Subject: Sidewalk robot for campus food delivery

Hello,

We build and lease delivery fleets to universities. Students want hot food brought to their door, and couriers cost more than the meal will bear. Please design a four-wheeled sidewalk robot that carries one order and opens itself for the customer. We expect to build 300 a year and want a factory cost below $5,000 each, with tooling spread over three years.

It carries 11 kg. A 310 mm square pizza box must lie flat, and we want at least 17 litres. Keep it within 650 mm long, 500 mm wide and 650 mm high, plus a marker that drivers can see at least 1.2 m up. Empty, it may weigh 25 kg.

A shift lasts 10 hours on one charge, with 15 km of driving and a mean draw of 47 W. Our packs are 14.4 V nominal. It must still do 4 km/h late in the shift, turn on the spot, climb 1:12 ramps and cross 20 mm lips at dropped kerbs. Allow for a 500 N knock on any wheel. Anyone must be able to stop it, and it must then hold on a ramp without power.

It works in rain, to IP54. The bin should open within 3 seconds, and nothing that closes may press a hand with more than 60 N. A campus helper with hand tools should change a wheel or the battery in ten minutes, but passers-by shouldn't be able to take either the battery or the bin.

Our software runs on a 12 V, 20 W computer, 105 x 105 x 60 mm. It needs to see ahead, to both sides, behind and into the bin.

We assemble in-house and buy from the usual regional suppliers: machine shops, sheet-metal and welding shops, moulders, casters, tube benders, printing bureaus, foam converters, spring makers, coaters and board assemblers.

Regards,
Head of Fleet Hardware

---

**1. What 36 kg asks of four small wheels**

At the brief's limits the robot weighs 25 + 11 = 36 kg, or 88 N a wheel. I choose 156 mm pneumatic tyres.

- **Ramp:** 353 N x 0.083 x 0.078 m / 4 = 0.57 N m a wheel.
- **Turn on the spot:** wheelbase 330 and track 380 put each wheel 252 mm from the middle. At a friction of 0.8, 88 x 0.8 x 165/252 x 0.078 = 3.6 N m.
- **Knock:** 500 N on one wheel, in any direction.

**2. Turning without steering**

Two driven wheels with castors would be cheaper. But a 75 mm castor needs a push of 1.9 times its load to climb a 20 mm lip, and a 156 mm wheel needs 0.9. Four steered wheels would scrub less, but they add four drives. The cost aim settles it: four fixed, driven wheels, with the two sides run against each other.

**3. Motors inboard, arms round them**

A direct hub motor would have to make all 3.6 N m inside a rim about 84 mm across. A 36:1 planetary gearmotor needs only 0.10 N m at its motor, before losses. It is rated at 2 N m and limited to 4.7, so a turn is a short overload. At 180 rpm it gives 5.3 km/h, and about 4.4 at 12 V. Its 0.06 N m brake holds 2.2 N m at the wheel.

The motor is 136 long and lies across the robot. At full bump it just enters the upper arm's plane, so that arm is an H, with legs 44.2 apart round a 42 mm can, and the lower arm shares its plan, with lugs for the shock. A through-pin at the upper arm's inner end would clear the motor by only 4 mm at full bump, so each leg carries a short pressed stud.

The hub runs in its own two bearings, 21 apart, and slides on the shaft's flat. The gearbox carries torque only.

**4. Lips, knocks and 11 mm of travel**

Equal arms, 127 between pivots and 66 apart, keep the wheel upright. Twelve degrees would give 26 mm, more than the lip, but at full bump the keel, 36 up, would hang at 10 and strike it. Five degrees gives 11 mm and leaves 25. The price is that a lip under one wheel may lift another for a moment; three still drive. The spring has 208 N of preload and 26 N/mm. Laden to the limit, about 74 N a wheel is sprung. With the shock's lever of 41.9 mm, the spring shortens (74 x 127/41.9 - 208) / 26 = 0.6 mm, which is 2 at the wheel. With 130 N it would shorten by 3.6, nearly the whole stroke of 3.7. A polyurethane buffer takes the last of the stroke.

A 500 N knock straight back puts 500 x 162/75.4 x 0.56 = 602 N on a lower stud. The middle of the bush's seat is 5.6 mm from the arm, where the shank sees 602 x 5.6 / 21.4 mm³ = 158 MPa, low for quenched 42CrMo4. An upward knock is harder: at full bump it puts 500 x 126.5/43 = 1,470 N along the shock, which stands to one side of the arm. The near stud may then see up to 1,470 x 86.9/75.4 = 1,690 N, or 442 MPa, still under its yield of about 900 when quenched and tempered. Straight back, the lower arm's leg sees 280 N x 97 mm / 242 mm³ = 112 MPa, under half the yield of 6061-T6.

**5. A metal spine under a moulded cabin**

A moulded body that also held the suspension would need metal at every pivot. Instead, two 8 mm bulkheads per axle stand between keel and deck, and a folded 2 mm tray between the axles holds the battery low. The cabin carries food and electronics. Six M6 and four M4 screws hold it, through metal limiters, so the polypropylene is not what the screws clamp.

**6. The pizza box sets the plan**

The bin is 316 mm wide inside at its floor and 322 at its rim, for draft. Its depth gives about 20 litres. It hangs by its flange, and two security screws keep it in. Computer, router and main board lie beneath it on a rubber-mounted plate.

**7. A lid that may not hurt anyone**

A worm gearmotor drives the lid through a crank and link, and holds it at any angle without power. The link gears it about 2 to 1 at the shut end: 7 N m from a rated 3.5, which is what the seal asks. A slip clutch gives way if someone forces the lid.

Closing current is limited to give 13 N at the front edge, 480 from the hinge. The force grows towards the hinge, so within 137 of it a safety edge reverses the lid at 10 N. A servo claw latches the front.

**8. Ten hours, rain and sight**

47 W for 10 hours is 470 Wh. A 38 Ah pack holds 14.4 x 38 = 547 Wh. It slides into a dock behind a gasketed door with two security screws. Key switch and charge inlet sit on the rear panel, so daily charging leaves the door shut.

Eight cameras and six single-beam rangefinders look in the required directions. The cost aim rules out a scanning lidar. Vents open downward behind foam, and drains have umbrella valves.

**9. Leads that move with the wheels**

Motor leads hang in a loop of 12 mm radius under each motor, then pass the bulkhead's window and a split grommet. Power and data trunks rise through one 30 mm hole. The stop button drops the motor relay, closes the brakes and cuts the lid's drive.

**10. Which pieces earn a tool**

- **Laser and brake, 5052:** tray, deck, bumper, hatch, door, brackets. No dies at 300 a year.
- **Injection moulding:** cabin, face, lid, pod, bin and mast socket, for their curves, bosses and laps. Cabin and bin are PP, lid and face PC-ABS.
- **Die casting, A380:** rim halves, 1,200 of each a year, drafted 3 degrees at the openings.
- **Milling, 6061:** bulkheads, arms, knuckles, hinge blocks, with the arms' and knuckles' pivots reamed in jigs.
- **Turning:** hubs, studs, ties, sleeves.
- **Nylon powder printing:** claw, the lid's guards, blisters.
- **Bought:** gearmotors, dampers, tyres, bearings, seals, sensors, battery, computer, glass-fibre mast.

**11. Order of assembly**

1. Fit nuts, door cleat, rails and dock to the tray; screw on the deck.
2. Build each hub into its knuckle, add motor and arms, then close each axle between its bulkheads and add the shocks.
3. Fit axles, bumper, hatch with its board, and wheels.
4. Bolt on the tub with its fans, then the electronics plate.
5. Dress the shell with lid drive, face, rear panel and lid; tie it to the tub.
6. Plug in the cabin's leads through the bin's opening; hang the bin.
7. Add mast, battery and door.

For service, three M6 bolts free a wheel with its tyre still pumped up. Taking off an axle's shocks and outer bulkhead frees its arms.

**12. Check against the brief**

- **Payload, box, volume:** 11 kg to be tested; 310 mm box on a 316 mm floor, met; about 20 litres against 17, met.
- **Size:** about 555 long of 650, 442 wide of 500 over the flag's sleeve, 560 high of 650: met. Marker at 1,393 against 1,200: met.
- **Mass:** budget 20 kg, but the pieces are estimated nearer 22. Under 25 either way; to be weighed.
- **Shift, 15 km, 47 W:** 3.7 hours' driving at an estimated 90 W and 6.3 waiting at 21 W use 465 Wh for 18 km; to be tested. Driving without pause, it lasts about 6 hours.
- **Pack voltage:** 14.4 V, met.
- **Speed:** about 4.4 km/h at 12 V, in proportion to the voltage; to be tested under load.
- **Ramp:** 0.57 N m against 2 driving and 2.2 braked, met.
- **Turn on the spot:** met within the 4.7 N m limit, but above the continuous rating, so only for a second or two.
- **20 mm lips:** 34 mm clearance standing laden, and 36 - 11 = 25 at full bump, of which the tyres' squash, to be measured, may take 3. That leaves 22: clearance met by calculation. The climb is to be tested.
- **500 N knock:** by calculation the studs hold straight back and upward, and the arms straight back. Sideways at the tread, each hub bearing sees 500 x 78/21 = 1,860 N, above a 6802's static rating of at most about 1,300: missed. The hub needs larger bearings, or more than 21 mm between them. The lower arm in an upward knock, and the rest of the load path, are to be tested.
- **Stop:** met in the circuit; to be tested.
- **IP54:** to be tested.
- **Opening:** 91 degrees of crank at 48 a second take about 2 s against 3, met by calculation.
- **Hand force:** 13 x 480/137 = 46 N where the safety edge ends. But a hand that reaches through the opening to the bin's rear rim, 97 from the hinge, can meet 64 N, and more behind it: missed there. Before release the lid must sense a hand anywhere within 137 of the hinge, not only at its edge, and reverse. Still to be worked out is a sensor under the liner that reaches back to the seal, fits the 5.5 mm over the rim and the 0.8 over the bin's flange, and doesn't trip as the lid shuts. The model doesn't yet have this: its lid still senses a hand only at the edge. Behind the hinges, the lid's heels close on their pins as it opens. The drive's 4.4 x 0.85 = 3.7 N m, 17.4 mm from the axis, is over 200 N there before the lid's weight is taken off: missed too. The heels need a guard that keeps fingers out.
- **Ten-minute changes:** to be timed. Battery and bin need the security tool: met.
- **Computer and views:** it fits; camera coverage to be tested.
- **300 a year:** the processes suit it.
- **Cost:** not costed. Fixed wheels, a chassis without dies and simple rangefinders serve it; the moulds weigh against it. Pieces, assembly and a 900th of the tooling have to be priced and added up against $5,000 before release.
- **Flag:** the opening lid brushes it aside. That stays open: repeated openings, also with wet cloth, must show that it neither snags nor holds the lid; otherwise the flag has to start above the lid's reach.

design.py (build123d, millimetres) builds the pieces and their assembly, and ends with product, the parts list, where each made piece names the folder of its shop programs. Its other words: bodies: what moves as one, the first standing still; joins: how the copies of a body hold; joints: a tree, each at 0 in the pose drawn; stops: copies that meet at the end of a range; loops: pins that close a linkage; rolls: how it runs on the floor; springs: their two ends; cables: drawn only; order: each copy with the way it comes from, and how far; show: about six seconds of the product at work; along: threaded on before the wire is fixed; bends: pressed aside as the other moves; carries: the load of its use; yearly: how many are made in a year; spec: the ratings, loads, sizes and flows of such a product; drives: what moves each axis; tools: tool points with their payload. Part 1 of 5:

FILE: design.py
"""Four-wheeled sidewalk delivery robot: geared chassis on double arms, moulded cabin, powered lid, flag mast. It faces -y."""

import functools
from collections import defaultdict
from math import acos, asin, atan2, cos, degrees, dist, radians, sin, tan

from build123d import *


# ---------------------------------------------------------------- cabin
WALL = 3
FLOOR_Z, BELT_Z, TOP_Z = 150, 200, 461
CABIN_HALF, CABIN_FRONT, CABIN_REAR = 187, -258, 260
FACE_LEAN, SIDE_LEAN, REAR_LEAN, TOP_FALL = 9, 1, 2, 2
FRONT_R, FRONT_R_LEAN, REAR_R = 88, 2, 72
TUB_DRAFT, TUB_R = 4, 42
ARCH_R, ARCH_TOP, ARCH_X, ARCH_TILT, ARCH_BLEND = 190, 189, 130, 6, 6
LAP_H, LAP_AT, LAP_PLAY, LAP_LEAD = 8, 1.3, 0.3, 0.3  # the shell laps over the tub's tapered lip and bears on it
BELT_T, BELT_SET = 2.4, 1.7  # the foam strip under the shell's skirt, free and squeezed
TIE_X, TIE_Y, TIE_V, TIE_W = 106, 203, 17, 18  # four ties hold it down
FACE_DEPTH = 38  # from the face back to the seam and the shell's front wall
BIN_HALF, BIN_Y, BIN_R, BIN_DEEP, BIN_WALL, BIN_FLANGE, BIN_DRAFT = 163, 3, 14, 200, 2.2, 5.5, 0.8  # takes a 305 pizza in a 310 box
BIN_SCREWS, BIN_EAR_W, BIN_EAR_T, BIN_LIMITER, RIVET_NUT_D, RIVET_HEAD_T = [(0, -173.5), (0, 173.5)], 24, 2, (6, 4.5), 6, 1  # two security screws keep it in
COAMING_H, COAMING_W, COAMING_DRAFT = 2.5, 2.4, 4  # upstands that lead the rim's water past its openings
BIN_EAR_Z = RIVET_HEAD_T - COAMING_H
CABIN_BOLTS = [(s * 95, y) for s in (-1, 1) for y in (-92, 0, 92)]
TIE_FEET = [(s * TIE_X, t * TIE_Y) for s in (-1, 1) for t in (-1, 1)]
LIMITER_M4, LIMITER_M6 = (8, 5), (12, 7)  # compression limiters in the cabin's walls: outside and bore
TRUNK_AT, TRUNK_D, TRUNK_DAM = (0, 92), 30, 10
DRAINS, DRAIN_D = [(s * 108, t * 168) for s in (-1, 1) for t in (-1, 1)], 6
MOUNTS = [(s * 122, y) for s in (-1, 1) for y in (-146, 132)]  # rubber mounts of the electronics plate
FANS, FAN_SIZE, FAN_PITCH = [(-71, -178), (71, 178)], 50, 40  # air in by the computer, out at the rear
GATE_ROOM, GATE_ROOM_W, TUB_GATE = 0.8, 10, (0, 0)  # deck, shell and lid leave room for the gates' scars on tub, fascia and pod
SPEAKER_AT, FILTER_T, FILTER_SET, FAN_GUARD_T = (71, -178), 6, 5, 1.5

# The face, the rear wall and the sides: x across, y up from the belt, z outward. The top: z up from the rim.
FACE = Location((0, CABIN_FRONT, BELT_Z), (90 - FACE_LEAN, 0, 0))
REAR = Location((0, CABIN_REAR, BELT_Z), (0, 0, 180)) * Rot(90 - REAR_LEAN, 0, 0)
SIDE = {s: Location((s * CABIN_HALF, 0, BELT_Z), (0, 0, s * 90)) * Rot(90 - SIDE_LEAN, 0, 0) for s in (-1, 1)}
TOP = Location((0, 0, TOP_Z), (-TOP_FALL, 0, 0))

# ---------------------------------------------------------------- face
SCREEN_V, SCREEN_W, SCREEN_H, SCREEN_SUNK = 134, 192, 96, 8
SCREEN_MOUTH = (214, 116)
SCREEN_SCREWS = [(s * 85, SCREEN_V + t * 37) for s in (-1, 1) for t in (-1, 1)]
LAMP_U, LAMP_V, LAMP_SUNK, LAMP_SEAT = 137, 114, 25, 31
FUNNEL_AT, FUNNEL = (136, 106), (23, 27)
FASCIA_BLEND, BAR_BLEND = 2.5, 1
FASCIA_COVE, BAR_COVE, COVE, BOSS_COVE, TIGHT_COVE = 1.5, 1, 1.2, 0.8, 0.5  # inside corners in PC-ABS: half the wall, less at bosses and beside seats
CAMERA_V, CAMERA_BAR = 229, (321, 59, 11)
DEPTH_U, WIDE_U, SLOT_U, CORNER_U, CORNER_TURN = -38, 34, 80, 142, 30
DEPTH_DIP, RANGER_DIP = 6, 9  # degrees under the level: the camera sees the pavement from 0.6 m, the beams meet it at 1.5 m
DIMPLE_AT, DIMPLE_D = (63, CAMERA_V + 16), 5
CAMERA_SCREWS = [(s * CORNER_U, CAMERA_V + t * 18) for s in (-1, 1) for t in (-1, 1)]
CORNER_RING = (2.5, 0.7)  # the sunk border of each corner lens: width and depth
CAMERA_POSTS = [(-96, CAMERA_V), (WIDE_U + 17, CAMERA_V - 17)]
SENSOR_V, SENSOR_BAR, SENSOR_PROUD = 40, (325, 13, 68, 45), 1.5  # width, lower and upper edge, lower corners
PORT_PITCH, PORT_OUTER, PORT_TURN, PORT = 68, 119, 15, (38, 20, 6)
SENSOR_SCREWS = [(s * u, v) for s in (-1, 1) for u, v in ((93, 23), (134, 58))]
SENSOR_POSTS, SENSOR_POST_SUNK = [(s * PORT_PITCH / 2, SENSOR_V) for s in (-1, 1)], 3.5
CAMERA_GATE, SENSOR_GATE = [(u + 3.3, v) for u, v in (CAMERA_SCREWS[0], SENSOR_SCREWS[0])]  # the shell is relieved behind each gate's scar
RANGER, RANGER_EYE, PORT_SUNK, WEDGE_SEAT = (35, 18.5, 21), (28, 12.5, 5), 3.5, 34  # the seat: from the face back to their bracket's nuts
DEPTH_CAMERA, DEPTH_EYE = (90, 25, 25), (82, 17, 8)
FOAM_T, FOAM_SET = 3, 2  # gaskets of the sensors and the rear panel, free and squeezed
WASHER_T, WASHER_SET = 1, 0.8  # rubber washers under the lamps and button cameras, free and squeezed
FASCIA_POSTS = [(s * u, v) for s in (-1, 1) for u, v in ((140, 172), (153, 16))]
BAR_GAP, BAR_FLANGE, BAR_WALL = 0.6, 3, 2.6
TAPE_T, TAPE_SET, TAPE_U = 1.2, 0.8, 160  # foam tape round the fascia and on the bars' flanges; inside TAPE_U the lid covers the seam
SERVO_AT = (82, 200)
BLISTER_Y, BLISTER_V, BLISTER, BLISTER_SEAT, BLISTER_HOLE = -119, 220, (50, 58, 14), 2.5, 2.2
BLISTER_SCREWS = [(s * 19, t * 23) for s in (-1, 1) for t in (-1, 1)]

# ---------------------------------------------------------------- rear
PANEL_V, PANEL = 70, (216, 100, 14)
PANEL_POSTS = [(s * 95, PANEL_V + t * 36) for s in (-1, 1) for t in (-1, 1)]
TAIL_LAMPS, REAR_CAMERA, REAR_RANGER = [(-72, 84), (72, 84)], (0, 88), (0, 44)
MAIN_SWITCH, CHARGE_INLET, PANEL_UNIT_D, PANEL_UNIT_FLATS, PANEL_UNIT_L = (-72, 50), (72, 50), 16, 15, 32
STOP_AT, STOP_D, STOP_DEEP = (36, 222), 16, 34  # the mushroom button stands between the lid's hinges

# ---------------------------------------------------------------- lid and pod
LID_W, LID_FRONT, LID_REAR, LID_R, LID_WALL = 372, -220, 254, 78, 2.5
LID_GAP, LID_SKIRT, LID_H, LID_SHOULDER, LID_BLEND = 1.5, 13, 50, 52, 60
LINER_H, LINER_T, CORE_T, CORE_IN, CORE_HOLE = 5.5, 2, 12, 57, 26
SEAL_T, SEAL_W, SEAL_IN = 8, 8, 7  # skinned soft foam, 2.5 kPa as squeezed: it asks 7 N m of the lid
HINGE_X, HINGE_Y, HINGE_H, HINGE_W, HINGE_NOSE, EAR_T, LID_OPEN = 80, 263, 10, 24, 7, 4, 80
HEEL_L, HEEL_RISE, HEEL_AT, HEEL_PIN_D, HEEL_PIN_L, LID_STOP = 25, 25, 21, 5, 35, 83  # the ears' heels land on a dowel in each hinge block
HINGE_GUARD_SCREWS, HINGE_GUARD_V = [(-52, 240), (52, 240)], 234
EDGE_FROM, EDGE_W, EDGE_DRAFT, EDGE_LEAD = 126, 6.5, 5, (-44, LID_REAR - 5)  # along the rear and round both corners a safety edge takes the skirt's place
LINER_SCREWS = [(s * 155, y) for s in (-1, 1) for y in (-110, 17, 140)]
LUG_X, LUG_Y, LUG_H = 10, 214, -8  # the link's pin on the lid
LUG_L, LUG_EAR, LUG_FOOT = 34, 12, 3
LUG_SCREWS = [(LUG_X + x, LUG_Y + t * 11) for x in (-14, 18) for t in (-1, 1)]
LINK_WINDOW_AT, LINK_WINDOW = (LUG_X + 2, LUG_Y + 2), (48, 50, 4)
GUARD_DEEP, GUARD_T, GUARD_SLOT = 17, 2, 11  # the cup under that window
GUARD_SCREWS = [(LINK_WINDOW_AT[0] + s * 33, LUG_Y - 14) for s in (-1, 1)]
STRIKER_X, STRIKER_Y = SERVO_AT[0] - 1, -194.5  # over the claw's axis, so that a pull on the lid doesn't turn it
STRIKER_SCREWS = [(STRIKER_X - d, STRIKER_Y) for d in (9, 27)]
POD_W, POD_FRONT, POD_REAR, POD_H, POD_BROW, POD_WALL = 166, -68, 118, 48, 25, 2.5
NOTCH_W, NOTCH_FLOOR, NOTCH_DEEP, NOTCH_BLEND = 64, 14, 78, 3
POD_POSTS, POD_POST_H = [(s * 58, y) for s in (-1, 1) for y in (-28, 92)], 22
POD_CABLE, LID_CABLE, LID_CLIP, CARGO_CAMERA = (0, 96), (-66, 222), (-136, 196), (0, 120)
CLIP_D, CLIP_T, CLIP_SCREW = 7, 1.2, 11.5  # nylon P-clip

# ---------------------------------------------------------------- mast
MAST_X, MAST_Y, MAST_D, MAST_WALL = -205, 120, 10, 1
SOCKET_TOP, SOCKET_H, SOCKET_R, SOCKET_DEEP, SOCKET_WALL = 433, 93, 19, 41, 4
SOCKET_PIT_D, SOCKET_PIT_DROP = 3.5, 12
SOCKET_SCREWS, SOCKET_CABLE_V = [(-MAST_Y, 157), (-MAST_Y, 199)], 178
SOCKET_GATE, GATE_SPOT = (SOCKET_R - SOCKET_WALL / 2 - MAST_Y, SOCKET_CABLE_V), (3.4, 0.4)  # the shell is spot-drilled behind the gate's scar: diameter, depth to the shoulder
FERRULE_HEX, FERRULE_HEX_H, FERRULE_D, FERRULE_H, FERRULE_STUD, FERRULE_NECK, FERRULE_BORE = 21, 11, 19, 47, 13, 10.5, 38
BEACON_PLUG = (6, 20)  # in the ferrule's stud
FERRULE_SCREW = Plane.XZ.offset(FERRULE_HEX / 2).location * Pos(0, 4.5)  # a set screw in the hexagon's front flat holds that plug
HOLDER_Z, HOLDER_H, HOLDER_BORE, DOME_D, MAST_TIP = 1250, 60, 28, 21, 1393
FLAG_Z, SLEEVE_H, FLAG_H, FLAG_FLY, FLAG_FOLD, FLAG_T = 816, 339, 470, 110, 22, 0.5
FLAG_EDGE = [(7, -40), (7, -FLAG_FLY - 2, 18), (FLAG_H - 93, 9 - FLAG_FLY, 25), (FLAG_H, -15), (SLEEVE_H, -18)]
EDGING_W, EDGING_T = 6, 0.4

# ---------------------------------------------------------------- wheels
WHEELBASE, TRACK, TYRE_R, TYRE_W = 330, 380, 78, 50
BEAD_R, RIM_R, RIM_W, RIM_WALL, WEB_AT = 46, 53, 38, 3, 13  # WEB_AT: where the halves meet, outboard of the tyre's middle
WHEEL_BOLTS, RIM_SCREWS = [[(r * cos(radians(a)), r * sin(radians(a))) for a in (60, 180, 300)] for r in (24, 36)]  # in the spokes
RIM_WINDOW, RIM_DRAFT, CAP_R, PILOT_D, VALVE_R = (25, 39, 72), 3, 16, 16, 35  # window: radii and angle

# ---------------------------------------------------------------- suspension: x out from the middle, y from the axle
PIVOT_D, BUSH_D, BUSH_FLANGE, SHOULDER, PLAY = 6, 8, 1, 10, 0.1  # pins and studs in flanged bushes; the lid's link has ISO 7379 shoulder screws
STUD_SHANK, STUD_JOURNAL, STUD_COLLAR_D, STUD_COLLAR_T = 10, 10, 11, 1
PIN_TAIL, CLIP_GROOVE = 3.5, (5, 0.75)  # for DIN 6799 5
INNER_X, OUTER_X, LOWER_Z, UPPER_Z = 28, 155, 49, 115
ARM_L, ARM_T, ARM_END, ARM_TAP = OUTER_X - INNER_X, 12, 7, 13.5
KNUCKLE_HALF, KNUCKLE_TOP, SET_SCREW_AT, SET_SCREW_L = 21, 6, 9, 6
LEG_IN = KNUCKLE_HALF + BUSH_FLANGE + PLAY
FORK_OUT, LEG_OUT = LEG_IN + 8, LEG_IN + 11
STUD_SEAT, FORK_GRIP, PIN_D = LEG_OUT - STUD_COLLAR_T, 2 * FORK_OUT + 0.6, PIVOT_D - 0.02
BULKHEAD_T, BULKHEAD_IN = 8, LEG_OUT + BUSH_FLANGE + PLAY
BUMP = 5  # degrees of the arms, 11 at the wheel, which keeps the keel 25 up; empty, the robot stands on its shocks' full length
SHOCK_FOOT, SHOCK_HEAD, DAMPER_D = (73, LOWER_Z), (38, 138), 15
EYE_D, SLEEVE_BORE, SLEEVE_FLANGE_D, SLEEVE_FLANGE_T = 8, 5.2, 12, 2  # each eye turns on a flanged sleeve that an M5 screw clamps with 5 kN
SHOCK_FACE = BULKHEAD_IN + BULKHEAD_T
SHOCK_Y = SHOCK_FACE + SLEEVE_FLANGE_T + SHOULDER / 2
SHOCK_L = dist(SHOCK_FOOT, SHOCK_HEAD)
SPRING_D, SPRING_WIRE, SPRING_COILS, SPRING_FITTED, SPRING_FREE, SPRING_SEAT, COLLAR_H = 22, 3.2, 6, 41, 49, 14, 7  # 26 N/mm: 208 N as fitted, 304 at full bump
SPRING_SPIGOT, BUMP_BUFFER_D, BUMP_BUFFER_BORE, BUMP_BUFFER_L = 3, 13, 6, 19  # inside the spring; the buffer takes up the last 1.7 of the stroke's 3.7
MOTOR_X, MOTOR_PCD, MOTOR_BOSS, MOTOR_L = 148, 32, 25, 136  # 42 mm planetary gearmotor's flange
OUTLET_AT, OUTLET_R, OUTLET_D = 6, 20, 9  # its leads' outlet: from its end and from its axis
SHAFT_D, SHAFT_FLAT = 8, 3  # of the wheels' and the lid's gearmotors; the flat is so far from the axis
MOTOR_SCREWS = [(MOTOR_PCD / 2 * cos(radians(a)), MOTOR_PCD / 2 * sin(radians(a))) for a in (45, 135, 225, 315)]
KNUCKLE_T, KNUCKLE_EARS, SEAT_AT, RETAINER_T, RETAINER_SPIGOT = 34, OUTER_X - MOTOR_X + SET_SCREW_AT, 7, 4, 1  # from the motor's face
BEARING_BORE, BEARING_D, BEARING_W = 15, 24, 5  # 6802-2RS
HUB_NECK, HUB_SEAL_D, HUB_SEAL_W, RETAINER_BORE = 18, 24, 3, 21  # lip seal 18 x 24 x 3
HUB_SHOULDER = KNUCKLE_T - RETAINER_SPIGOT
SPACER_L = HUB_SHOULDER - SEAT_AT - 2 * BEARING_W
FLANGE_R, FLANGE_T, FLANGE_AT = 31, 9, TRACK / 2 + WEB_AT - RIM_WALL - MOTOR_X

# ---------------------------------------------------------------- frame
SKID_Z, SKID_T, SKID_HALF, DECK_T = 36, 5, 33, 3
BELLY_Z, DECK_Z = SKID_Z + SKID_T, FLOOR_Z - DECK_T
BULKHEAD_YS = [WHEELBASE / 2 + t * (BULKHEAD_IN + BULKHEAD_T / 2) for t in (-1, 1)]
SKID_SCREW_X, DECK_SCREW_X, SKID_TRAY_Y = 13, 22, 100
DECK_SCREWS, AXLE_SCREWS = [[(s * DECK_SCREW_X, t * y) for t in (-1, 1) for s in (-1, 1)] for y in BULKHEAD_YS]  # the outer bulkheads' are reached in the cabin
BUMPER_Y, BUMPER_Z, BUMPER, BUMPER_SLOT, BUMPER_KNEE = -268, 133, (292, 68), (237, 27), 80
STAYS, STAY_L = [(s * 12, 114) for s in (-1, 1)], 55  # two posts on the front bulkhead back the loop's lower bar
AXLE_TIES, AXLE_TIE_D, AXLE_TIE_TAP, SPIGOT_L = [(0, 52), (0, 134)], 13, 12, 7  # they set each pair of bulkheads square and apart
TRAY_X, TRAY_Y, TRAY_T, TRAY_LIP = 125, 116, 2, 21
TRAY_SCREWS = [(s * (TRAY_X + 13), y) for s in (-1, 1) for y in (-90, 0, 90)]
LEAD_X, LEAD_Z, LEAD_HOLE = 13, 92, 20  # the motor leads' plugs pass these holes before the split grommets go in
LOOP_R = 12  # from each motor's outlet they hang in a loop, which takes up the wheel's travel
BATTERY, BATTERY_Y, RAIL_H, RAIL_W, RAIL_L = (216, 108, 72), -31, 12, 16, 200
BATTERY_Z = BELLY_Z + TRAY_T + RAIL_H
BATTERY_X = TRAY_X - BATTERY[0] / 2
RAIL_YS = [BATTERY_Y + t * (BATTERY[1] / 2 + 0.5 - 4) for t in (-1, 1)]
RAIL_SCREWS, RAIL_RELIEF, PAD_XS, PAD = [-80, 80], (10, 3.5), [-52, 82], (60, 27, 20)
DOCK_X = BATTERY_X - BATTERY[0] / 2 - 8
DOCK_PLUG, DOCK_PLUG_Z, DOCK_LEAD = (30, 12), 16, 1.5  # plug and socket each have that lead-in
DOOR_FRONT, DOOR_REAR, DOOR_H, DOOR_T, DOOR_WINDOW = -70, 75, 94, 4, (BATTERY[1] + 4, BATTERY[2] + 3, 4)  # from the pack's middle
GASKET_W, GASKET_T, GASKET_SET, GASKET_HOLE = 5, 6, 4, 7.8  # spacers set the squeeze; the door bows 0.2 between cleat and screws
BUFFER, BUFFER_T = (40, 20), 5
CLEAT_FRONT, CLEAT_REAR = -84, -63  # a tyre hides the door's front edge, so that edge tucks under a cleat
CLEAT_SCREWS, DOOR_SCREWS = [[(u, t * 30) for t in (-1, 1)] for u in (-77, 66)]
DOOR_AT = (BATTERY_Y, BATTERY_Z + BATTERY[2] / 2)
HATCH, HATCH_Y, HATCH_T, HATCH_FOAM, HATCH_SET = (240, 86), 67, 3, 1.2, 0.8  # it carries the chassis board and its fuses
HATCH_Z = BELLY_Z - HATCH_SET - HATCH_T
HATCH_EARS = [-38, 38]  # its leading edge is screwed under the rear battery rail
HATCH_SCREWS = [*((s * 111, HATCH_Y + t * 28) for s in (-1, 1) for t in (-1, 1)), *((x, RAIL_YS[1]) for x in HATCH_EARS)]

# ---------------------------------------------------------------- lid drive and latch
HINGE_SCREWS = [(s * HINGE_X, v) for s in (-1, 1) for v in (222, 234)]
BRACKET_T, DRIVE_X, DRIVE_V, DRIVE_IN = 3, 24, 170, 60
WORM_SCREWS = [(x, y) for x in (-35, 13) for y in (-15, 15)]
CRANK_R, CRANK_T, LINK_L, LINK_T, SWITCH_R, SWITCH_GAP = 44, 3, 112, 8, 34, 1
SHUT_SWITCH_R, VANE_L, VANE_W, SHUT_LEAD = 27, 30, 10, 3  # the crank's vane reaches the shut switch so many degrees before the end
CRANK_AT = DRIVE_X - LUG_X - CRANK_T  # from the gearbox's face
CLUTCH_D, CLUTCH_SEAT, CLUTCH_HUB = 30, 20, 7
SERVO_MID, HORN_TOP, HORN_L, HORN_W = 5.3, 15, 18, 4.5
CLAW_L, CLAW_AT, CLAW_T, CLAW_SWING, JOURNAL_D, JOURNAL_L = 62, 12, 8, 16, 12, 7.5
CLAW_PLAY = 0.5  # along its axis, between the servo's horn and the bridge
KEEPER_H = CLAW_AT + CLAW_T + CLAW_PLAY + JOURNAL_L
MAGNET_AT, MAGNET_D, MAGNET_T, STRIKER_DROP = (8.25, 52), 4, 2, 31  # a claw that stalls on the striker leaves its magnet 7 short of the sensor
HALL, HALL_GAP, HALL_HOLES = (11, 25, 3), 1.2, [(0, -9), (0, -2)]
HALL_SEAT = Location((MAGNET_AT[0], MAGNET_AT[1] - 8, CLAW_AT + CLAW_T + HALL_GAP + HALL[2]), (0, 180, 0))
HALL_LEAD = (SERVO_AT[0] + 42, SERVO_AT[1])
KEEPER_SCREWS = [(SERVO_AT[0] + SERVO_MID + s * 22.5, SERVO_AT[1]) for s in (-1, 1)]
SERVO_SCREWS = [(SERVO_AT[0] + SERVO_MID + s * 13.9, SERVO_AT[1]) for s in (-1, 1)]

# ---------------------------------------------------------------- electronics
BOARD_T, STANDOFF = 1.6, 8
BOARDS = {"chassis": (200, 72), "main": (130, 100), "display": (80, 50), "rear": (80, 60)}
CHASSIS_BOARD_AT, MAIN_BOARD_AT, DISPLAY_BOARD_AT, REAR_BOARD_AT = (0, HATCH_Y), (-55, 22), (0, 102), (55, 165)
PLUGS = {"XT60": (15.5, 8, 24), "XT30": (10.2, 5.2, 18), "VH2": (7.9, 8.5, 16.5), "IDC16": (28, 9, 14),  # mated
         **{f"XH{n}": (2.4 + 2.5 * n, 5.8, 9.8) for n in range(2, 7)}, **{f"PH{n}": (1.9 + 2 * n, 4.5, 8) for n in (2, 3)}}
POWER_PINS = {"XT60": (7.2, 4.5), "XT30": (5, 1.8), "VH2": (3.96, 1.7)}  # pitch and hole
WHEEL_DRIVERS = {"rear right": -30, "front right": 2, "front left": 34, "rear left": 66}  # along the chassis board
SOCKETS = {
    "chassis": {"battery": ("XT60", -86, -20), "power trunk": ("VH2", -80, 28), "data trunk": ("XH5", -48, -30),
                **{f"{wheel} motor": ("XT30", x, 29) for wheel, x in WHEEL_DRIVERS.items()}, **{f"{wheel} encoder": ("XH6", x + 6, -30) for wheel, x in WHEEL_DRIVERS.items()}},
    "main": {"12 V": ("VH2", 55, 14), "computer": ("VH2", 48, -42), "router": ("XH2", 56, -24), "serial": ("PH3", 32, -43), "speaker": ("PH2", 19, -43), "latch": ("XH3", 6, -43), "display": ("XH4", -9, -43),
             **{f"rangefinder {k + 1}": ("XH4", -56, 3 - 9 * k) for k in range(5)},
             "left lamp": ("XH2", -38, -43), "right lamp": ("XH2", -49, -43), "data trunk": ("XH5", 42, 43), "rear": ("XH6", 10, 43), "outlet fan": ("XH2", -14, 43), "inlet fan": ("XH2", -30, 43),
             "latch sensor": ("XH3", -24, -43)},
    "display": {"main": ("XH4", 0, -19), "panel": ("IDC16", 4, 18), "5 V": ("VH2", -22, 17)},
    "rear": {"main": ("XH6", -18, -24), "stop": ("XH4", 21, 24), "rangefinder": ("XH4", 11, -24), "left lamp": ("XH2", 24, -24), "right lamp": ("XH2", 33, -14), "beacon": ("XH2", 33, 12),
             "motor": ("VH2", -22, 23), "shut": ("XH3", -6, 24), "open": ("XH3", 8, 24), "safety edge": ("XH2", -34, -16)},
}
PLATE_T, PLATE_Z = 2, FLOOR_Z + WALL + 15
UNITS = {"Computer": ((-55, -90), 86), "Router": ((72, -75), 56), "Converter": ((72, 25), 56)}  # place and screw pitch
COMPUTER, COMPUTER_PORT_Z, PORT_STEP, PLUG_L = (105, 105, 60), 30, 16, 30  # its plugs stand out over the router and the wheel arch
ROUTER, ROUTER_PORT_Z = (74, 84, 25), 12


# ================================================================ modelling aids
UP, DOWN = (Align.CENTER, Align.CENTER, Align.MIN), (Align.CENTER, Align.CENTER, Align.MAX)


def slope(angle):
    return tan(radians(angle))


def stack(rows, at=(0, 0)):
    """A drafted solid through rounded rectangles: rows of (z, width, length, corner radius)."""
    with BuildPart() as solid:
        for z, width, length, r in rows:
            with BuildSketch(Plane.XY.offset(z)), Locations(at):
                RectangleRounded(width, length, r)
        loft(ruled=True)
    return solid.part


def turned(profile, at=(0, 0)):
    """A solid of revolution about z through corners (r, z), or (r, z, fillet radius)."""
    with BuildPart() as solid:
        with BuildSketch(Plane.XZ):
            add(outline(profile))
        revolve(axis=Axis.Z)
    return solid.part.translate((*at, 0), transform=True) if any(at) else solid.part


def outline(corners):
    """A polygon through corners (x, y), or (x, y, fillet radius)."""
    ahead = sum(a[0] * b[1] - a[1] * b[0] for a, b in zip(corners, [*corners[1:], corners[0]])) > 0
    with BuildSketch() as sketch:
        Polygon(*[c[:2] for c in (corners if ahead else corners[::-1])], align=None)
        for x, y, r in (c for c in corners if len(c) == 3):
            fillet(sketch.vertices().sort_by_distance((x, y, 0))[0], r)
    return sketch.sketch


def mirrored(corners):
    """The corners of a right half, followed by those of the left."""
    return [*corners, *[(-c[0], *c[1:]) for c in corners[::-1]]]


def both_sides(half):
    """The corners of an upper half, followed by those of the lower."""
    return [*half, *[(c[0], -c[1], *c[2:]) for c in half[::-1]]]


def pierce(places, d, low, high, frame=Location()):
    """Holes in the part being built, along a frame's z from low to high."""
    with Locations(*[frame * Pos(x, y, low) for x, y in places]):
        Cylinder(d / 2, high - low, align=UP, mode=Mode.SUBTRACT)


def window(at, width, length, r, low, high, frame=Location()):
    """A round-cornered opening in the part being built."""
    add(frame * stack([(low, width, length, r), (high, width, length, r)], at), mode=Mode.SUBTRACT)


def post(at, foot, head, d=7, bore=2.9):
    """A cored screw boss that widens from its free end (foot) to the wall (head)."""
    grow = abs(head - foot) * slope(0.6)
    return turned([(bore / 2, foot), (d / 2, foot), (d / 2 + grow, head), (bore / 2 - grow, head)], at)


def well(at, floor, mouth, d):
    """A drafted round pocket, or the tower round one."""
    return turned([(0, floor), (d / 2, floor), (d / 2 + abs(mouth - floor) * slope(0.7), mouth), (0, mouth)], at)


def leg(frame, corners, t):
    """A flat of the piece being built: its outline, t thick, on a frame."""
    add(frame * Solid.extrude(outline(corners).face(), (0, 0, t)))


def fold(frame, x0, x1, angle, t, r):
    """A bend of the sheet being built, along a frame's x axis; gives the frame of the flat beyond it."""
    pivot = t + r if angle > 0 else -r
    edge = Face(Wire.make_polygon([(x0, 0, 0), (x1, 0, 0), (x1, 0, t), (x0, 0, t)]))
    add(frame * Solid.revolve(edge, abs(angle), Axis((0, 0, pivot), (angle, 0, 0))))
    return folded(frame, angle, t, r)


def folded(frame, angle, t, r):
    pivot = t + r if angle > 0 else -r
    return frame * Pos(0, 0, pivot) * Rot(angle, 0, 0) * Pos(0, 0, -pivot)


def tab(x0, x1, length, r=0):
    """The corners of a flat that begins at a bend."""
    return [(x0, 0), (x1, 0), *([(x1, length, r), (x0, length, r)] if r else [(x1, length), (x0, length)])]


def facing(point, way):
    """A frame at a point, with its z that way."""
    return Plane(point, z_dir=way).location


PITCH = {2: 0.4, 3: 0.5, 4: 0.7, 5: 0.8, 6: 1}


def tapped(mouths, d, deep):
    """Blind tapped holes in the part being built, with the drill's hole under them; each mouth's z points out."""
    for mouth in mouths:
        pierce([(0, 0)], d, -deep, 0, mouth)
        pierce([(0, 0)], d - PITCH[d], -deep - 3, 0, mouth)


def lead_in(part, d, size=0.3):
    """Chamfers the mouths of the bores of that diameter."""
    chamfer(part.edges().filter_by(GeomType.CIRCLE).filter_by(lambda e: abs(e.radius - d / 2) < 1e-4 and e.is_closed), size)


def on_skin(*solids):
    """A filter for the edges that lie on the skin of one of these."""
    faces = [(face, face.bounding_box(optimal=False)) for solid in solids for face in solid.faces()]

    def lies_on(at):
        return any(all(low - 0.01 < v < high + 0.01 for low, v, high in zip(box.min, at, box.max)) and face.distance_to(at) < 0.01 for face, box in faces)

    return lambda edge: lies_on(edge @ 0.5)


def blend(part, body, dents, r):
    """Rounds the edges where dents or bosses meet a body's skin, in the part being built."""
    fillet(part.edges().filter_by(on_skin(*dents)).filter_by(on_skin(body)), r)


def coved(pocket, r, opens=1):
    """A pocket that opens toward +z (or -z), with the corner round its floor rounded."""
    return pocket.fillet(r, pocket.faces().sort_by(lambda f: opens * f.normal_at().Z)[0].edges())


def cove_bosses(part, body, places, r=BOSS_COVE):
    """Rounds the roots of the screw bosses that stand on a body's skin, in the part being built."""
    fillet(part.edges().filter_by(lambda e: any(3 < dist(at, tuple(e @ 0.5)[:2]) < 5 for at in places)).filter_by(on_skin(body)), r)


def flatted_bore(low, high):
    """The bore for a gearmotor's flatted shaft, in the part being built."""
    with BuildSketch(Plane.XY.offset(low)) as bore:
        Circle(SHAFT_D / 2)
        split(bisect_by=Plane.XZ.offset(-SHAFT_FLAT - 0.02))
    extrude(bore.sketch, amount=high - low, mode=Mode.SUBTRACT)


def foam_frame(outer, inner):
    """A flat gasket between two outlines (width, length, corner radius)."""
    with BuildPart() as gasket:
        with BuildSketch():
            RectangleRounded(*outer)
            RectangleRounded(*inner, mode=Mode.SUBTRACT)
        extrude(amount=FOAM_T)
    return gasket.part


def square(pitch, at=(0, 0)):
    return [(at[0] + s * pitch / 2, at[1] + t * pitch / 2) for s in (-1, 1) for t in (-1, 1)]


def board_holes(name, at=(0, 0)):
    return [(at[0] + s * (BOARDS[name][0] / 2 - 4.5), at[1] + t * (BOARDS[name][1] / 2 - 4.5)) for s in (-1, 1) for t in (-1, 1)]


# ================================================================ cabin
def cabin_plan(z, inset):
    """The cabin's outline at a height."""
    rise = z - BELT_Z
    half = CABIN_HALF - rise * slope(SIDE_LEAN) - inset
    front = CABIN_FRONT + rise * slope(FACE_LEAN) + inset / cos(radians(FACE_LEAN))
    rear = CABIN_REAR - rise * slope(REAR_LEAN) - inset
    return outline(mirrored([(half, front, FRONT_R - rise * slope(FRONT_R_LEAN) - inset), (half, rear, REAR_R - inset)]))


@functools.cache
def cabin(inset):
    """The cabin's body from under the belt to the rim, so far inside its skin."""
    with BuildPart() as body:
        for z in (BELT_Z - 30 - inset, TOP_Z + 20):
            with BuildSketch(Plane.XY.offset(z)):
                add(cabin_plan(z, inset))
        loft(ruled=True)
        split(bisect_by=Plane(TOP).offset(-inset), keep=Keep.BOTTOM)
    return body.part


def face_body(inset):
    """The same in the face's coordinates."""
    return FACE.inverse() * cabin(inset)


@functools.cache
def tub_body(inset):
    """The rounded underside with its four wheel arches."""
    with BuildPart() as body:
        with BuildSketch(Plane.XY.offset(BELT_Z)):
            add(cabin_plan(BELT_Z, inset))
        with BuildSketch(Plane.XY.offset(FLOOR_Z + inset)):
            add(cabin_plan(BELT_Z, inset + (BELT_Z - FLOOR_Z - inset) * slope(TUB_DRAFT)))
        loft(ruled=True)
        fillet(body.edges().group_by(Axis.Z)[0], TUB_R - inset)
        arch = turned([(0, -inset), (ARCH_R + inset, -inset, ARCH_BLEND + inset), (ARCH_R + inset + 10, 60), (0, 60)])
        for turn in (0, 180):
            for y in (-WHEELBASE / 2, WHEELBASE / 2):
                add(Rot(0, 0, turn) * Location((ARCH_X, y, ARCH_TOP - ARCH_R), (0, 90 + ARCH_TILT, 0)) * arch, mode=Mode.SUBTRACT)
    return body.part


def coaming(at, width, length, r):
    """A drafted upstand round a round-cornered opening."""
    def rows(foot, head):
        return [(z, width + 2 * g, length + 2 * g, r + g) for z, g in ((0, foot), (COAMING_H, head))]

    lean = COAMING_H * slope(COAMING_DRAFT)
    with BuildPart() as upstand:
        add(stack(rows(COAMING_W, COAMING_W - lean), at))
        add(stack(rows(0, lean), at), mode=Mode.SUBTRACT)
    return upstand.part


def round_coaming(at, d, z, high):
    lean = high * slope(COAMING_DRAFT)
    return turned([(d / 2, z), (d / 2 + COAMING_W, z), (d / 2 + COAMING_W - lean, z + high), (d / 2 + lean, z + high)], at)


def fan_screws(at):
    return [(at[0] + s * FAN_PITCH / 2, at[1] + s * FAN_PITCH / 2) for s in (-1, 1)]


def belt_band(outer, inner, t):
    """A band on the tub's ledge, under the shell's sides and rear, between two insets from the skin."""
    with BuildPart() as band:
        for inset, mode in ((outer, Mode.ADD), (inner, Mode.SUBTRACT)):
            for z in (BELT_Z - BELT_SET, BELT_Z - BELT_SET + t):
                with BuildSketch(Plane.XY.offset(z)):
                    add(cabin_plan(z, inset))
            loft(ruled=True, mode=mode)
        split(bisect_by=Plane((0, CABIN_FRONT + FACE_DEPTH / cos(radians(FACE_LEAN)), BELT_Z), z_dir=(0, 1, slope(TUB_DRAFT))))
    return band.part


def vent_slots(places, low, high):
    """A round field of slots at each place, in the part being built."""
    with BuildSketch(Plane.XY.offset(low)) as slots:
        for x, y in places:
            for row, length in zip(range(-2, 3), (28, 40, 44, 40, 28)):
                with Locations((x, y + 7.5 * row)):
                    SlotOverall(length, 4.5)
    extrude(slots.sketch, amount=high - low, mode=Mode.SUBTRACT)


def make_cabin_tub():
    low, high = FLOOR_Z - 1, FLOOR_Z + WALL + 1
    with BuildPart() as lip:
        for rise, lead in ((0, 0), (LAP_H + LAP_PLAY, LAP_LEAD)):
            with BuildSketch(Plane.XY.offset(BELT_Z + rise)):
                add(cabin_plan(BELT_Z + rise, LAP_AT + LAP_PLAY + lead))
        loft(ruled=True)
        for rise in (0, LAP_H + LAP_PLAY):
            with BuildSketch(Plane.XY.offset(BELT_Z + rise)):
                add(cabin_plan(BELT_Z, WALL - rise * slope(0.6)))
        loft(ruled=True, mode=Mode.SUBTRACT)
        split(bisect_by=Plane((0, CABIN_FRONT + FRONT_R + 4, BELT_Z), z_dir=(0, 1, -1)))
    with BuildPart() as tub:
        add(tub_body(0))
        add(tub_body(WALL), mode=Mode.SUBTRACT)
        add(belt_band(-1, LAP_AT + LAP_PLAY, BELT_SET), mode=Mode.SUBTRACT)
        add(lip.part)
        pierce(CABIN_BOLTS, LIMITER_M6[0], low, high)
        pierce([*MOUNTS, *TIE_FEET, *AXLE_SCREWS], LIMITER_M4[0], low, high)
        pierce([TRUNK_AT], TRUNK_D, low, high)
        pierce([p for at in (*FANS, SPEAKER_AT) for p in fan_screws(at)], 4.5, low, high)
        vent_slots([*FANS, SPEAKER_AT], low, high)
        pierce(DRAINS, DRAIN_D, low, high)
        add(round_coaming(TRUNK_AT, TRUNK_D + 6, FLOOR_Z + WALL, TRUNK_DAM))
    return tub.part


def blister_at(s):
    return s * BLISTER_Y, BLISTER_V


BLISTER_MOUTHS = [SIDE[s] * Pos(*blister_at(s)) * Pos(*at) for s in (-1, 1) for at in BLISTER_SCREWS]


def drilled_holes():
    """The shell's holes that no slide of its mould forms: (mouth, diameter)."""
    blisters = [(SIDE[s] * Pos(*blister_at(s)), 16) for s in (-1, 1)]
    mast = [*((SIDE[-1] * Pos(*at), 4.5) for at in SOCKET_SCREWS), (SIDE[-1] * Pos(-MAST_Y, SOCKET_CABLE_V), 12)]
    ties = [(Pos(x, 0) * wall, LIMITER_M4[0]) for wall in TIE_WALLS.values() for x in (-TIE_X, TIE_X)]
    return [*blisters, *mast, *ties, *((FACE * Pos(*at, -FACE_DEPTH), d) for places, d in ((SERVO_SCREWS, 2.2), (KEEPER_SCREWS, 3.4)) for at in places)]


FASCIA_GATE_V = (FACE.inverse() * Pos(Plane(TOP).offset(-WALL / 2).intersect(Axis((FACE * Pos(0, 0, -FACE_DEPTH)).position, Plane(FACE).y_dir)))).position.Y


def shell_moulding():
    def front(at):
        return -2 * WALL, 2 * WALL, FACE * Pos(*at, -FACE_DEPTH - WALL / 2) * Rot(FACE_LEAN, 0, 0)

    def rear(at):
        return -WALL - 1, WALL + 1, REAR * Pos(*at, -WALL / 2) * Rot(REAR_LEAN, 0, 0)

    top, mid = (-WALL - 1, 1, TOP), (0, 0)
    with BuildPart() as room:
        add(cabin(WALL))
        split(bisect_by=Plane(FACE).offset(-FACE_DEPTH - WALL), keep=Keep.BOTTOM)
    with BuildPart() as rebate:
        add(cabin(LAP_AT))
        split(bisect_by=Plane.XY.offset(BELT_Z + LAP_H + LAP_PLAY), keep=Keep.BOTTOM)
        split(bisect_by=Plane((0, CABIN_FRONT + FRONT_R + 3, BELT_Z), z_dir=(0, 1, -1)))
    with BuildPart() as link_dam:  # open downhill, where the lid's seal passes
        add(coaming(LINK_WINDOW_AT, *LINK_WINDOW))
        split(bisect_by=Plane((0, LID_REAR - SEAL_IN - SEAL_W - 3, 0), z_dir=(0, -1, -1)))
    bin_window = (0, BIN_Y), 2 * BIN_HALF + 1, 2 * BIN_HALF + 1, BIN_R + 0.5
    with BuildPart() as shell:
        add(cabin(0))
        split(bisect_by=Plane(FACE).offset(-FACE_DEPTH), keep=Keep.BOTTOM)
        split(bisect_by=Plane.XY.offset(BELT_Z))
        add(room.part, mode=Mode.SUBTRACT)
        add(rebate.part, mode=Mode.SUBTRACT)
        # the rim: bin, link and lid cable
        window(*bin_window, *top)
        window(LINK_WINDOW_AT, *LINK_WINDOW, *top)
        pierce([LID_CABLE], 18, *top)
        pierce([(x, y + BIN_Y) for x, y in BIN_SCREWS], RIVET_NUT_D, *top)
        pierce(GUARD_SCREWS, 3.4, *top)
        add([TOP * dam for dam in (coaming(*bin_window), link_dam.part, round_coaming(LID_CABLE, 24, 0, COAMING_H))])
        pierce([(LID_CLIP[0], LID_CLIP[1] + CLIP_SCREW)], 4.5, *top)
        # the front wall, behind the fascia
        window(mid, 120, 36, 8, *front((0, SCREEN_V + 22)))
        window(mid, 263, 24, 6, *front((0, SENSOR_V + 5)))
        for u, width, rise in ((-120, 60, 0), (-12, 144, 5), (124, 52, 0)):
            window(mid, width, 24 + rise, 4, *front((u, CAMERA_V + rise / 2)))
        window(mid, 23.4, 13.2, 0.5, *front((SERVO_AT[0] + SERVO_MID, SERVO_AT[1])))
        screws = [*SCREEN_SCREWS, *CAMERA_SCREWS, *SENSOR_SCREWS, *board_holes("display", DISPLAY_BOARD_AT)]
        for places, d in (([(-LAMP_U, LAMP_V), (LAMP_U, LAMP_V)], 14), ([*CAMERA_POSTS[1:], HALL_LEAD], 11), (screws, 3.7), (FASCIA_POSTS, 4.2), ([CAMERA_GATE, SENSOR_GATE], 3.7)):
            for at in places:
                pierce([mid], d, *front(at))
        scar = [(-FACE_DEPTH - GATE_ROOM, GATE_ROOM_W - 2, GATE_ROOM_W - 2, 1), (-FACE_DEPTH, GATE_ROOM_W, GATE_ROOM_W, 2)]
        add(FACE * stack(scar, (0, FASCIA_GATE_V)), mode=Mode.SUBTRACT)
        # the rear wall
        window(mid, 172, 76, 12, *rear((0, PANEL_V)))
        for places, d in (([*PANEL_POSTS, *HINGE_GUARD_SCREWS], 4), (HINGE_SCREWS, 4.5), ([STOP_AT], STOP_D + 0.3)):
            for at in places:
                pierce([mid], d, *rear(at))
    return shell.part


def make_cabin_shell():
    spot, deep = GATE_SPOT
    with BuildPart() as shell:
        add(shell_moulding())
        for mouth, d in drilled_holes():
            pierce([(0, 0)], d, -WALL - 1, 1, mouth)
        add([mouth * well((0, 0), -WALL - 0.5, 1, BLISTER_HOLE) for mouth in BLISTER_MOUTHS], mode=Mode.SUBTRACT)
        add(SIDE[-1] * turned([(0, -deep - 0.3 * spot), (spot / 2, -deep), (spot / 2, 1), (0, 1)], SOCKET_GATE), mode=Mode.SUBTRACT)
    return shell.part


# ================================================================ face
def bar_prism(which, grow):
    """The camera bar's or the sensor bar's outline, drafted back into the face."""
    with BuildPart() as prism:
        for z in (6, -50):
            g = grow - z * slope(1)
            with BuildSketch(Plane.XY.offset(z)):
                if which == "camera":
                    with Locations((0, CAMERA_V)):
                        RectangleRounded(CAMERA_BAR[0] + 2 * g, CAMERA_BAR[1] + 2 * g, CAMERA_BAR[2] + g)
                else:
                    width, low, high, r = SENSOR_BAR
                    add(outline(mirrored([(width / 2 + g, low - g, r + g), (width / 2 + g, high + g, 3 + g)])))
        loft(ruled=True)
    return prism.part


def screen_recess(grow):
    rows = [(-SCREEN_SUNK - grow, SCREEN_W + 6 + grow, SCREEN_H + 6 + grow, 7), (2, SCREEN_MOUTH[0] + 4 + 2.6 * grow, SCREEN_MOUTH[1] + 3 + 2.6 * grow, 14 + grow)]
    return stack(rows, (0, SCREEN_V))


def lamp_funnel(s, grow):
    """The scoop that throws a headlamp's light forward and down."""
    with BuildPart() as funnel:
        with BuildSketch(Plane.XY.offset(-LAMP_SUNK - grow)), Locations((s * LAMP_U, LAMP_V + 0.3 * grow)):
            Ellipse(LAMP_SEAT / 2 + 0.8 * grow, LAMP_SEAT / 2 + 0.8 * grow + 0.5)
        with BuildSketch(), Locations((s * FUNNEL_AT[0], FUNNEL_AT[1])):
            Ellipse(FUNNEL[0] + grow, FUNNEL[1] + 1.1 * grow)
        loft(ruled=True)
    return funnel.part


def fascia_dents(grow):
    return [screen_recess(grow), lamp_funnel(-1, grow), lamp_funnel(1, grow)]


def striker_notch():
    return stack([(-FACE_DEPTH - 1, 11, 16, 1), (-9, 10, 15, 1)], (STRIKER_X + 1, SERVO_AT[1] + CLAW_L + 8))


def side_seams(t):
    """The room between the fascia's edges and the shell's front wall; posts and top edge bear on that wall."""
    return [Pos(s * (TAPE_U + 20), SCREEN_V, -FACE_DEPTH) * Box(40, 400, 2 * t, mode=Mode.PRIVATE) for s in (-1, 1)]


def make_fascia():
    dents, backs = [coved(dent, FASCIA_COVE) for dent in fascia_dents(0)], fascia_dents(2.5)
    with BuildPart() as room:
        add(face_body(WALL))
        fillet(room.faces().sort_by(Axis.Y)[-1].edges(), FASCIA_COVE)
        add(backs, mode=Mode.SUBTRACT)
        blend(room, face_body(WALL), backs, FASCIA_COVE)
    with BuildPart() as fascia:
        add(face_body(0))
        split(bisect_by=Plane.XY.offset(-FACE_DEPTH))
        split(bisect_by=Plane(FACE.inverse() * Pos(0, 0, BELT_Z + TAPE_SET)))
        add(side_seams(TAPE_SET), mode=Mode.SUBTRACT)
        add(room.part, mode=Mode.SUBTRACT)
        add(dents, mode=Mode.SUBTRACT)
        blend(fascia, face_body(0), dents, FASCIA_BLEND)
        add([post(at, -FACE_DEPTH, 0) & face_body(WALL / 2) for at in FASCIA_POSTS])
        cove_bosses(fascia, face_body(WALL), FASCIA_POSTS)
        add([bar_prism("camera", BAR_GAP), bar_prism("sensor", BAR_GAP), striker_notch()], mode=Mode.SUBTRACT)
        window((0, SCREEN_V), SCREEN_W - 2, SCREEN_H - 2, 4, -SCREEN_SUNK - 4, 1 - SCREEN_SUNK)
        pierce([(-LAMP_U, LAMP_V), (LAMP_U, LAMP_V)], 12.4, -LAMP_SUNK - 4, 1 - LAMP_SUNK)
    return fascia.part


def bar_blank(which, proud, screws, dents, tower_cove):
    """A strip of the face's skin, with a flange behind the fascia and four screw towers back to the shell."""
    towers, back = [well(at, -FACE_DEPTH, 4, 9.6) for at in screws], face_body(BAR_WALL - proud)
    with BuildPart() as room:
        add(back & bar_prism(which, -2))
        add(dents, mode=Mode.SUBTRACT)
        blend(room, back, [bar_prism(which, -2), *dents], BAR_COVE)
        add(towers, mode=Mode.SUBTRACT)
        blend(room, back, towers, tower_cove)
    with BuildPart() as bar:
        add(face_body(-proud) & bar_prism(which, 0))
        add(face_body(WALL + TAPE_SET) & bar_prism(which, BAR_FLANGE))
        blend(bar, face_body(WALL + TAPE_SET), [bar_prism(which, 0)], TIGHT_COVE)
        split(bisect_by=Plane.XY.offset(-FACE_DEPTH))
        add(face_body(WALL + TAPE_SET + 2).cut(*towers, *dents), mode=Mode.SUBTRACT)
        add(room.part, mode=Mode.SUBTRACT)
        add(bar_wells(screws), mode=Mode.SUBTRACT)
        pierce(screws, 3.4, -FACE_DEPTH - 1, 4 - FACE_DEPTH)
    return bar.part


def bar_wells(screws):
    return [well(at, 2.5 - FACE_DEPTH, 5, 6.2) for at in screws]

def camera_dents(grow):
    """The depth camera's funnel with its long lower lip, the round lens's dish and the blind slot beside it."""
    with BuildPart() as funnel:
        floor = CAMERA_STRIP * DEPTH_SEAT * Pos(0, 0, DEPTH_CAMERA[2] + FOAM_SET + 2 - grow)
        for frame, width, height in ((floor, 90 + 1.3 * grow, 23 + grow), (Pos(DEPTH_U, CAMERA_V - 5, 1), 99 + 2.3 * grow, 42 + 3 * grow)):
            with BuildSketch(Plane(frame)):
                RectangleRounded(width, height, 0.44 * height)
        loft(ruled=True)
    dish = turned([(0, -5 - grow), (13 + grow / 2, -5 - grow), (18.5 + 1.3 * grow, 1), (0, 1)], (WIDE_U, CAMERA_V))
    slot = stack([(-2 - grow, 64 + grow, 13 + grow, 6), (1.5, 70 + 2.6 * grow, 19 + 2.6 * grow, 9)], (SLOT_U - 4, CAMERA_V))
    return [funnel.part, dish, slot]


def corner_ports(grow=0):
    return [stack([(z, 25 + 2 * g, 19 + 2 * g, 9 + g) for z, g in ((-30, grow), (4, grow + 0.5))], (s * (CORNER_U - 2), CAMERA_V)) for s in (-1, 1)]


def make_camera_bar():
    dents = [coved(dent, BAR_COVE) for dent in camera_dents(0)]
    with BuildPart() as bar:
        add(bar_blank("camera", 0, CAMERA_SCREWS, camera_dents(2), BOSS_COVE))
        add([post(at, 2 - FACE_DEPTH, 0, 8, 3.5) & face_body(1.2) for at in CAMERA_POSTS])
        cove_bosses(bar, face_body(BAR_WALL), CAMERA_POSTS)
        for cut in (*dents, *corner_ports(), *(ring - face_body(CORNER_RING[1]) for ring in corner_ports(CORNER_RING[0]))):
            add(cut, mode=Mode.SUBTRACT)
        blend(bar, face_body(0), dents, BAR_BLEND)
        window((DEPTH_U, CAMERA_V), *DEPTH_EYE, -17, -6)
        add(well(DIMPLE_AT, -1, 1, DIMPLE_D), mode=Mode.SUBTRACT)
        pierce([(WIDE_U, CAMERA_V)], 19, -8, -4)
    return bar.part


def sensor_ports(grow):
    """Five pockets, each with a floor square to its rangefinder, whose gasket presses on it from behind."""
    (width, height, r), ports = PORT, []
    for u, seat in zip((-PORT_OUTER, -PORT_PITCH, 0, PORT_PITCH, PORT_OUTER), RANGER_SEATS):
        with BuildPart() as port:
            add(stack([(z, width + 2 * g, height + 2 * g, r + g) for z, g in ((-24, grow - 0.6), (4, grow))], (u, SENSOR_V)))
            split(bisect_by=Plane(RANGER_STRIP * seat).offset(RANGER[2] + FOAM_SET + 2 - grow))
        ports.append(port.part)
    return ports


def make_sensor_bar():
    ports = [coved(port, BAR_COVE) for port in sensor_ports(0)]
    with BuildPart() as posts:  # their ends lie on the dipped bracket
        add([well(at, -WEDGE_SEAT, 0, 7.5) for at in SENSOR_POSTS])
        split(bisect_by=Plane(RANGER_STRIP).offset(STRIP_T))
    with BuildPart() as bar:
        add(bar_blank("sensor", SENSOR_PROUD, SENSOR_SCREWS, sensor_ports(2), TIGHT_COVE))
        add(posts.part)
        add([well(at, -SENSOR_POST_SUNK - 1.5, 0, 9.4) for at in SENSOR_POSTS])
        cove_bosses(bar, face_body(BAR_WALL - SENSOR_PROUD), SENSOR_POSTS)
        add([well(at, -SENSOR_POST_SUNK, 3, 6.2) for at in SENSOR_POSTS], mode=Mode.SUBTRACT)
        add([well(at, 3, -WEDGE_SEAT, 3.3) for at in SENSOR_POSTS], mode=Mode.SUBTRACT)
        add(ports, mode=Mode.SUBTRACT)
        blend(bar, face_body(-SENSOR_PROUD), ports, BAR_BLEND)
        for seat in RANGER_SEATS:
            u, v, _ = (RANGER_STRIP * seat * Pos(0, 0, RANGER[2] + FOAM_SET)).position
            window((u, v), *RANGER_EYE, -22, 0)
    return bar.part


def make_rangefinder_gasket():
    return foam_frame((*RANGER[:2], 6), RANGER_EYE)


def make_depth_camera_gasket():
    return foam_frame((*DEPTH_CAMERA[:2], 12), DEPTH_EYE)


def make_screen_window():
    with BuildPart() as pane:
        with BuildSketch():
            RectangleRounded(SCREEN_W + 8, SCREEN_H + 8, 6)
        extrude(amount=2)
    return pane.part


def make_camera_blister():
    width, height, proud = BLISTER
    with BuildPart() as blister:
        add(stack([(0, width, height, 8), (3.5, width - 2, height - 2, 8), (proud, 26, 40, 12)]))
        fillet(blister.edges().group_by(Axis.Z)[-1], 3)
        add(stack([(0, width - 6, height - 6, 6), (2.5, width - 7, height - 7, 6), (proud - 2, 24, 36, 11)]).cut(*[well(at, -1, proud, 8) for at in BLISTER_SCREWS]), mode=Mode.SUBTRACT)
        pierce([(0, 0)], 12.4, 0, proud)
        pierce(BLISTER_SCREWS, BLISTER_HOLE, 0, proud)
        pierce(BLISTER_SCREWS, 4.4, BLISTER_SEAT, proud)
    return blister.part


def panel_body(inset):
    width, height, deep = PANEL
    with BuildPart() as body:
        add(stack([(FOAM_SET, width - 2 * inset, height - 2 * inset, 16 - inset), (deep - inset, width - 3 - 2 * inset, height - 3 - 2 * inset, 14.5 - inset)], (0, PANEL_V)))
        fillet(body.edges().group_by(Axis.Z)[-1], 5 - inset)
    return body.part


def make_rear_panel():
    deep = PANEL[2]
    cradle = stack([(3, 39, 22.5, 7), (deep - 1, 39.6, 23.1, 7.3)], REAR_RANGER)  # the rangefinder's
    with BuildPart() as panel:
        add(panel_body(0))
        add(panel_body(2.5), mode=Mode.SUBTRACT)
        add([post(at, 0, deep - 1) for at in PANEL_POSTS])
        cove_bosses(panel, panel_body(2.5), PANEL_POSTS)
        add(cradle)
        blend(panel, panel_body(2.5), [cradle], COVE)
        add(stack([(2, 35.5, 19, 5.75), (deep - 2.5, 35.2, 18.7, 5.6)], REAR_RANGER), mode=Mode.SUBTRACT)
        window(REAR_RANGER, 31, 14.5, 4, deep - 3, deep + 1)
        pierce([*TAIL_LAMPS, REAR_CAMERA], 12.4, deep - 3, deep + 1)
        for at in (MAIN_SWITCH, CHARGE_INLET):  # two flats keep each from turning
            with BuildSketch(Plane.XY.offset(deep)), Locations(at):
                Circle(PANEL_UNIT_D / 2 + 0.15)
                Rectangle(PANEL_UNIT_FLATS + 0.3, 2 * PANEL_UNIT_D, mode=Mode.INTERSECT)
            extrude(amount=-3, mode=Mode.SUBTRACT)
    return panel.part


def make_panel_gasket():  # the panel's posts set its squeeze
    return foam_frame((PANEL[0] + 2, PANEL[1] + 2, 17), (PANEL[0] - 8, PANEL[1] - 8, 12))


def bin_body(inset, top):
    size, r = 2 * (BIN_HALF - inset), BIN_R - inset
    with BuildPart() as body:
        add(stack([(z, size + 2 * z * slope(BIN_DRAFT), size + 2 * z * slope(BIN_DRAFT), r + z * slope(BIN_DRAFT)) for z in (inset - BIN_DEEP, top)]))
        fillet(body.edges().group_by(Axis.Z)[0], 8 - inset)
    return body.part


def make_cargo_bin():
    size, root = 2 * (BIN_HALF + BIN_FLANGE), BIN_HALF + BIN_FLANGE - 1.8
    with BuildPart() as tub:
        add(bin_body(0, 1))
        with BuildSketch():
            RectangleRounded(size, size, BIN_R + BIN_FLANGE)
        extrude(amount=BIN_WALL)
        for turn in (0, 180):  # each ear steps down past the coaming onto its rivet nut
            leg(Rot(0, 0, turn) * Pos(0, root, BIN_EAR_Z), tab(-BIN_EAR_W / 2, BIN_EAR_W / 2, BIN_SCREWS[1][1] + 6 - root, 5), BIN_EAR_T)
        pierce(BIN_SCREWS, BIN_LIMITER[0], BIN_EAR_Z, BIN_WALL)
        add(bin_body(BIN_WALL, 4), mode=Mode.SUBTRACT)
    return tub.part


# ================================================================ lid and pod
LID_MID = (0, (LID_FRONT + LID_REAR) / 2)
HEEL = Pos(0, HINGE_Y, LID_GAP) * Rot(HEEL_RISE, 0, 0)  # the heels' underside


def lid_row(z, inset):
    return z, LID_W - 2 * inset, LID_REAR - LID_FRONT - 2 * inset, LID_R - inset


@functools.cache
def lid_body(inset):
    """A short skirt, a sloping shoulder and a broad blend into the flat top."""
    with BuildPart() as body:
        add(stack([lid_row(LID_GAP, inset), lid_row(LID_SKIRT - 0.45 * inset, inset + 0.5), lid_row(LID_H - inset, LID_SHOULDER + 0.35 * inset)], LID_MID))
        fillet(body.edges().group_by(Axis.Z)[-1], LID_BLEND - inset)
        fillet(body.edges().filter_by_position(Axis.Z, LID_SKIRT - 2, LID_SKIRT + 0.1), 6 - inset)
    return body.part


def edge_band(outer, inner, low, start, draft=0):
    """A band under the liner round the lid's rear, between two insets from the skin."""
    with BuildPart() as band:
        add(stack([lid_row(z, outer - (LINER_H - z) * slope(draft)) for z in (low, LINER_H)], LID_MID))
        add(stack([lid_row(z, inner) for z in (low, LINER_H)], LID_MID), mode=Mode.SUBTRACT)
        split(bisect_by=Plane((0, start, LINER_H), z_dir=(0, 1, -slope(EDGE_DRAFT))))
    return band.part


def edge_rebate():  # the safety edge's place in the skirt; it leans all round, since the mould parts along it
    return edge_band(-0.3, EDGE_W, 0, EDGE_FROM, EDGE_DRAFT)
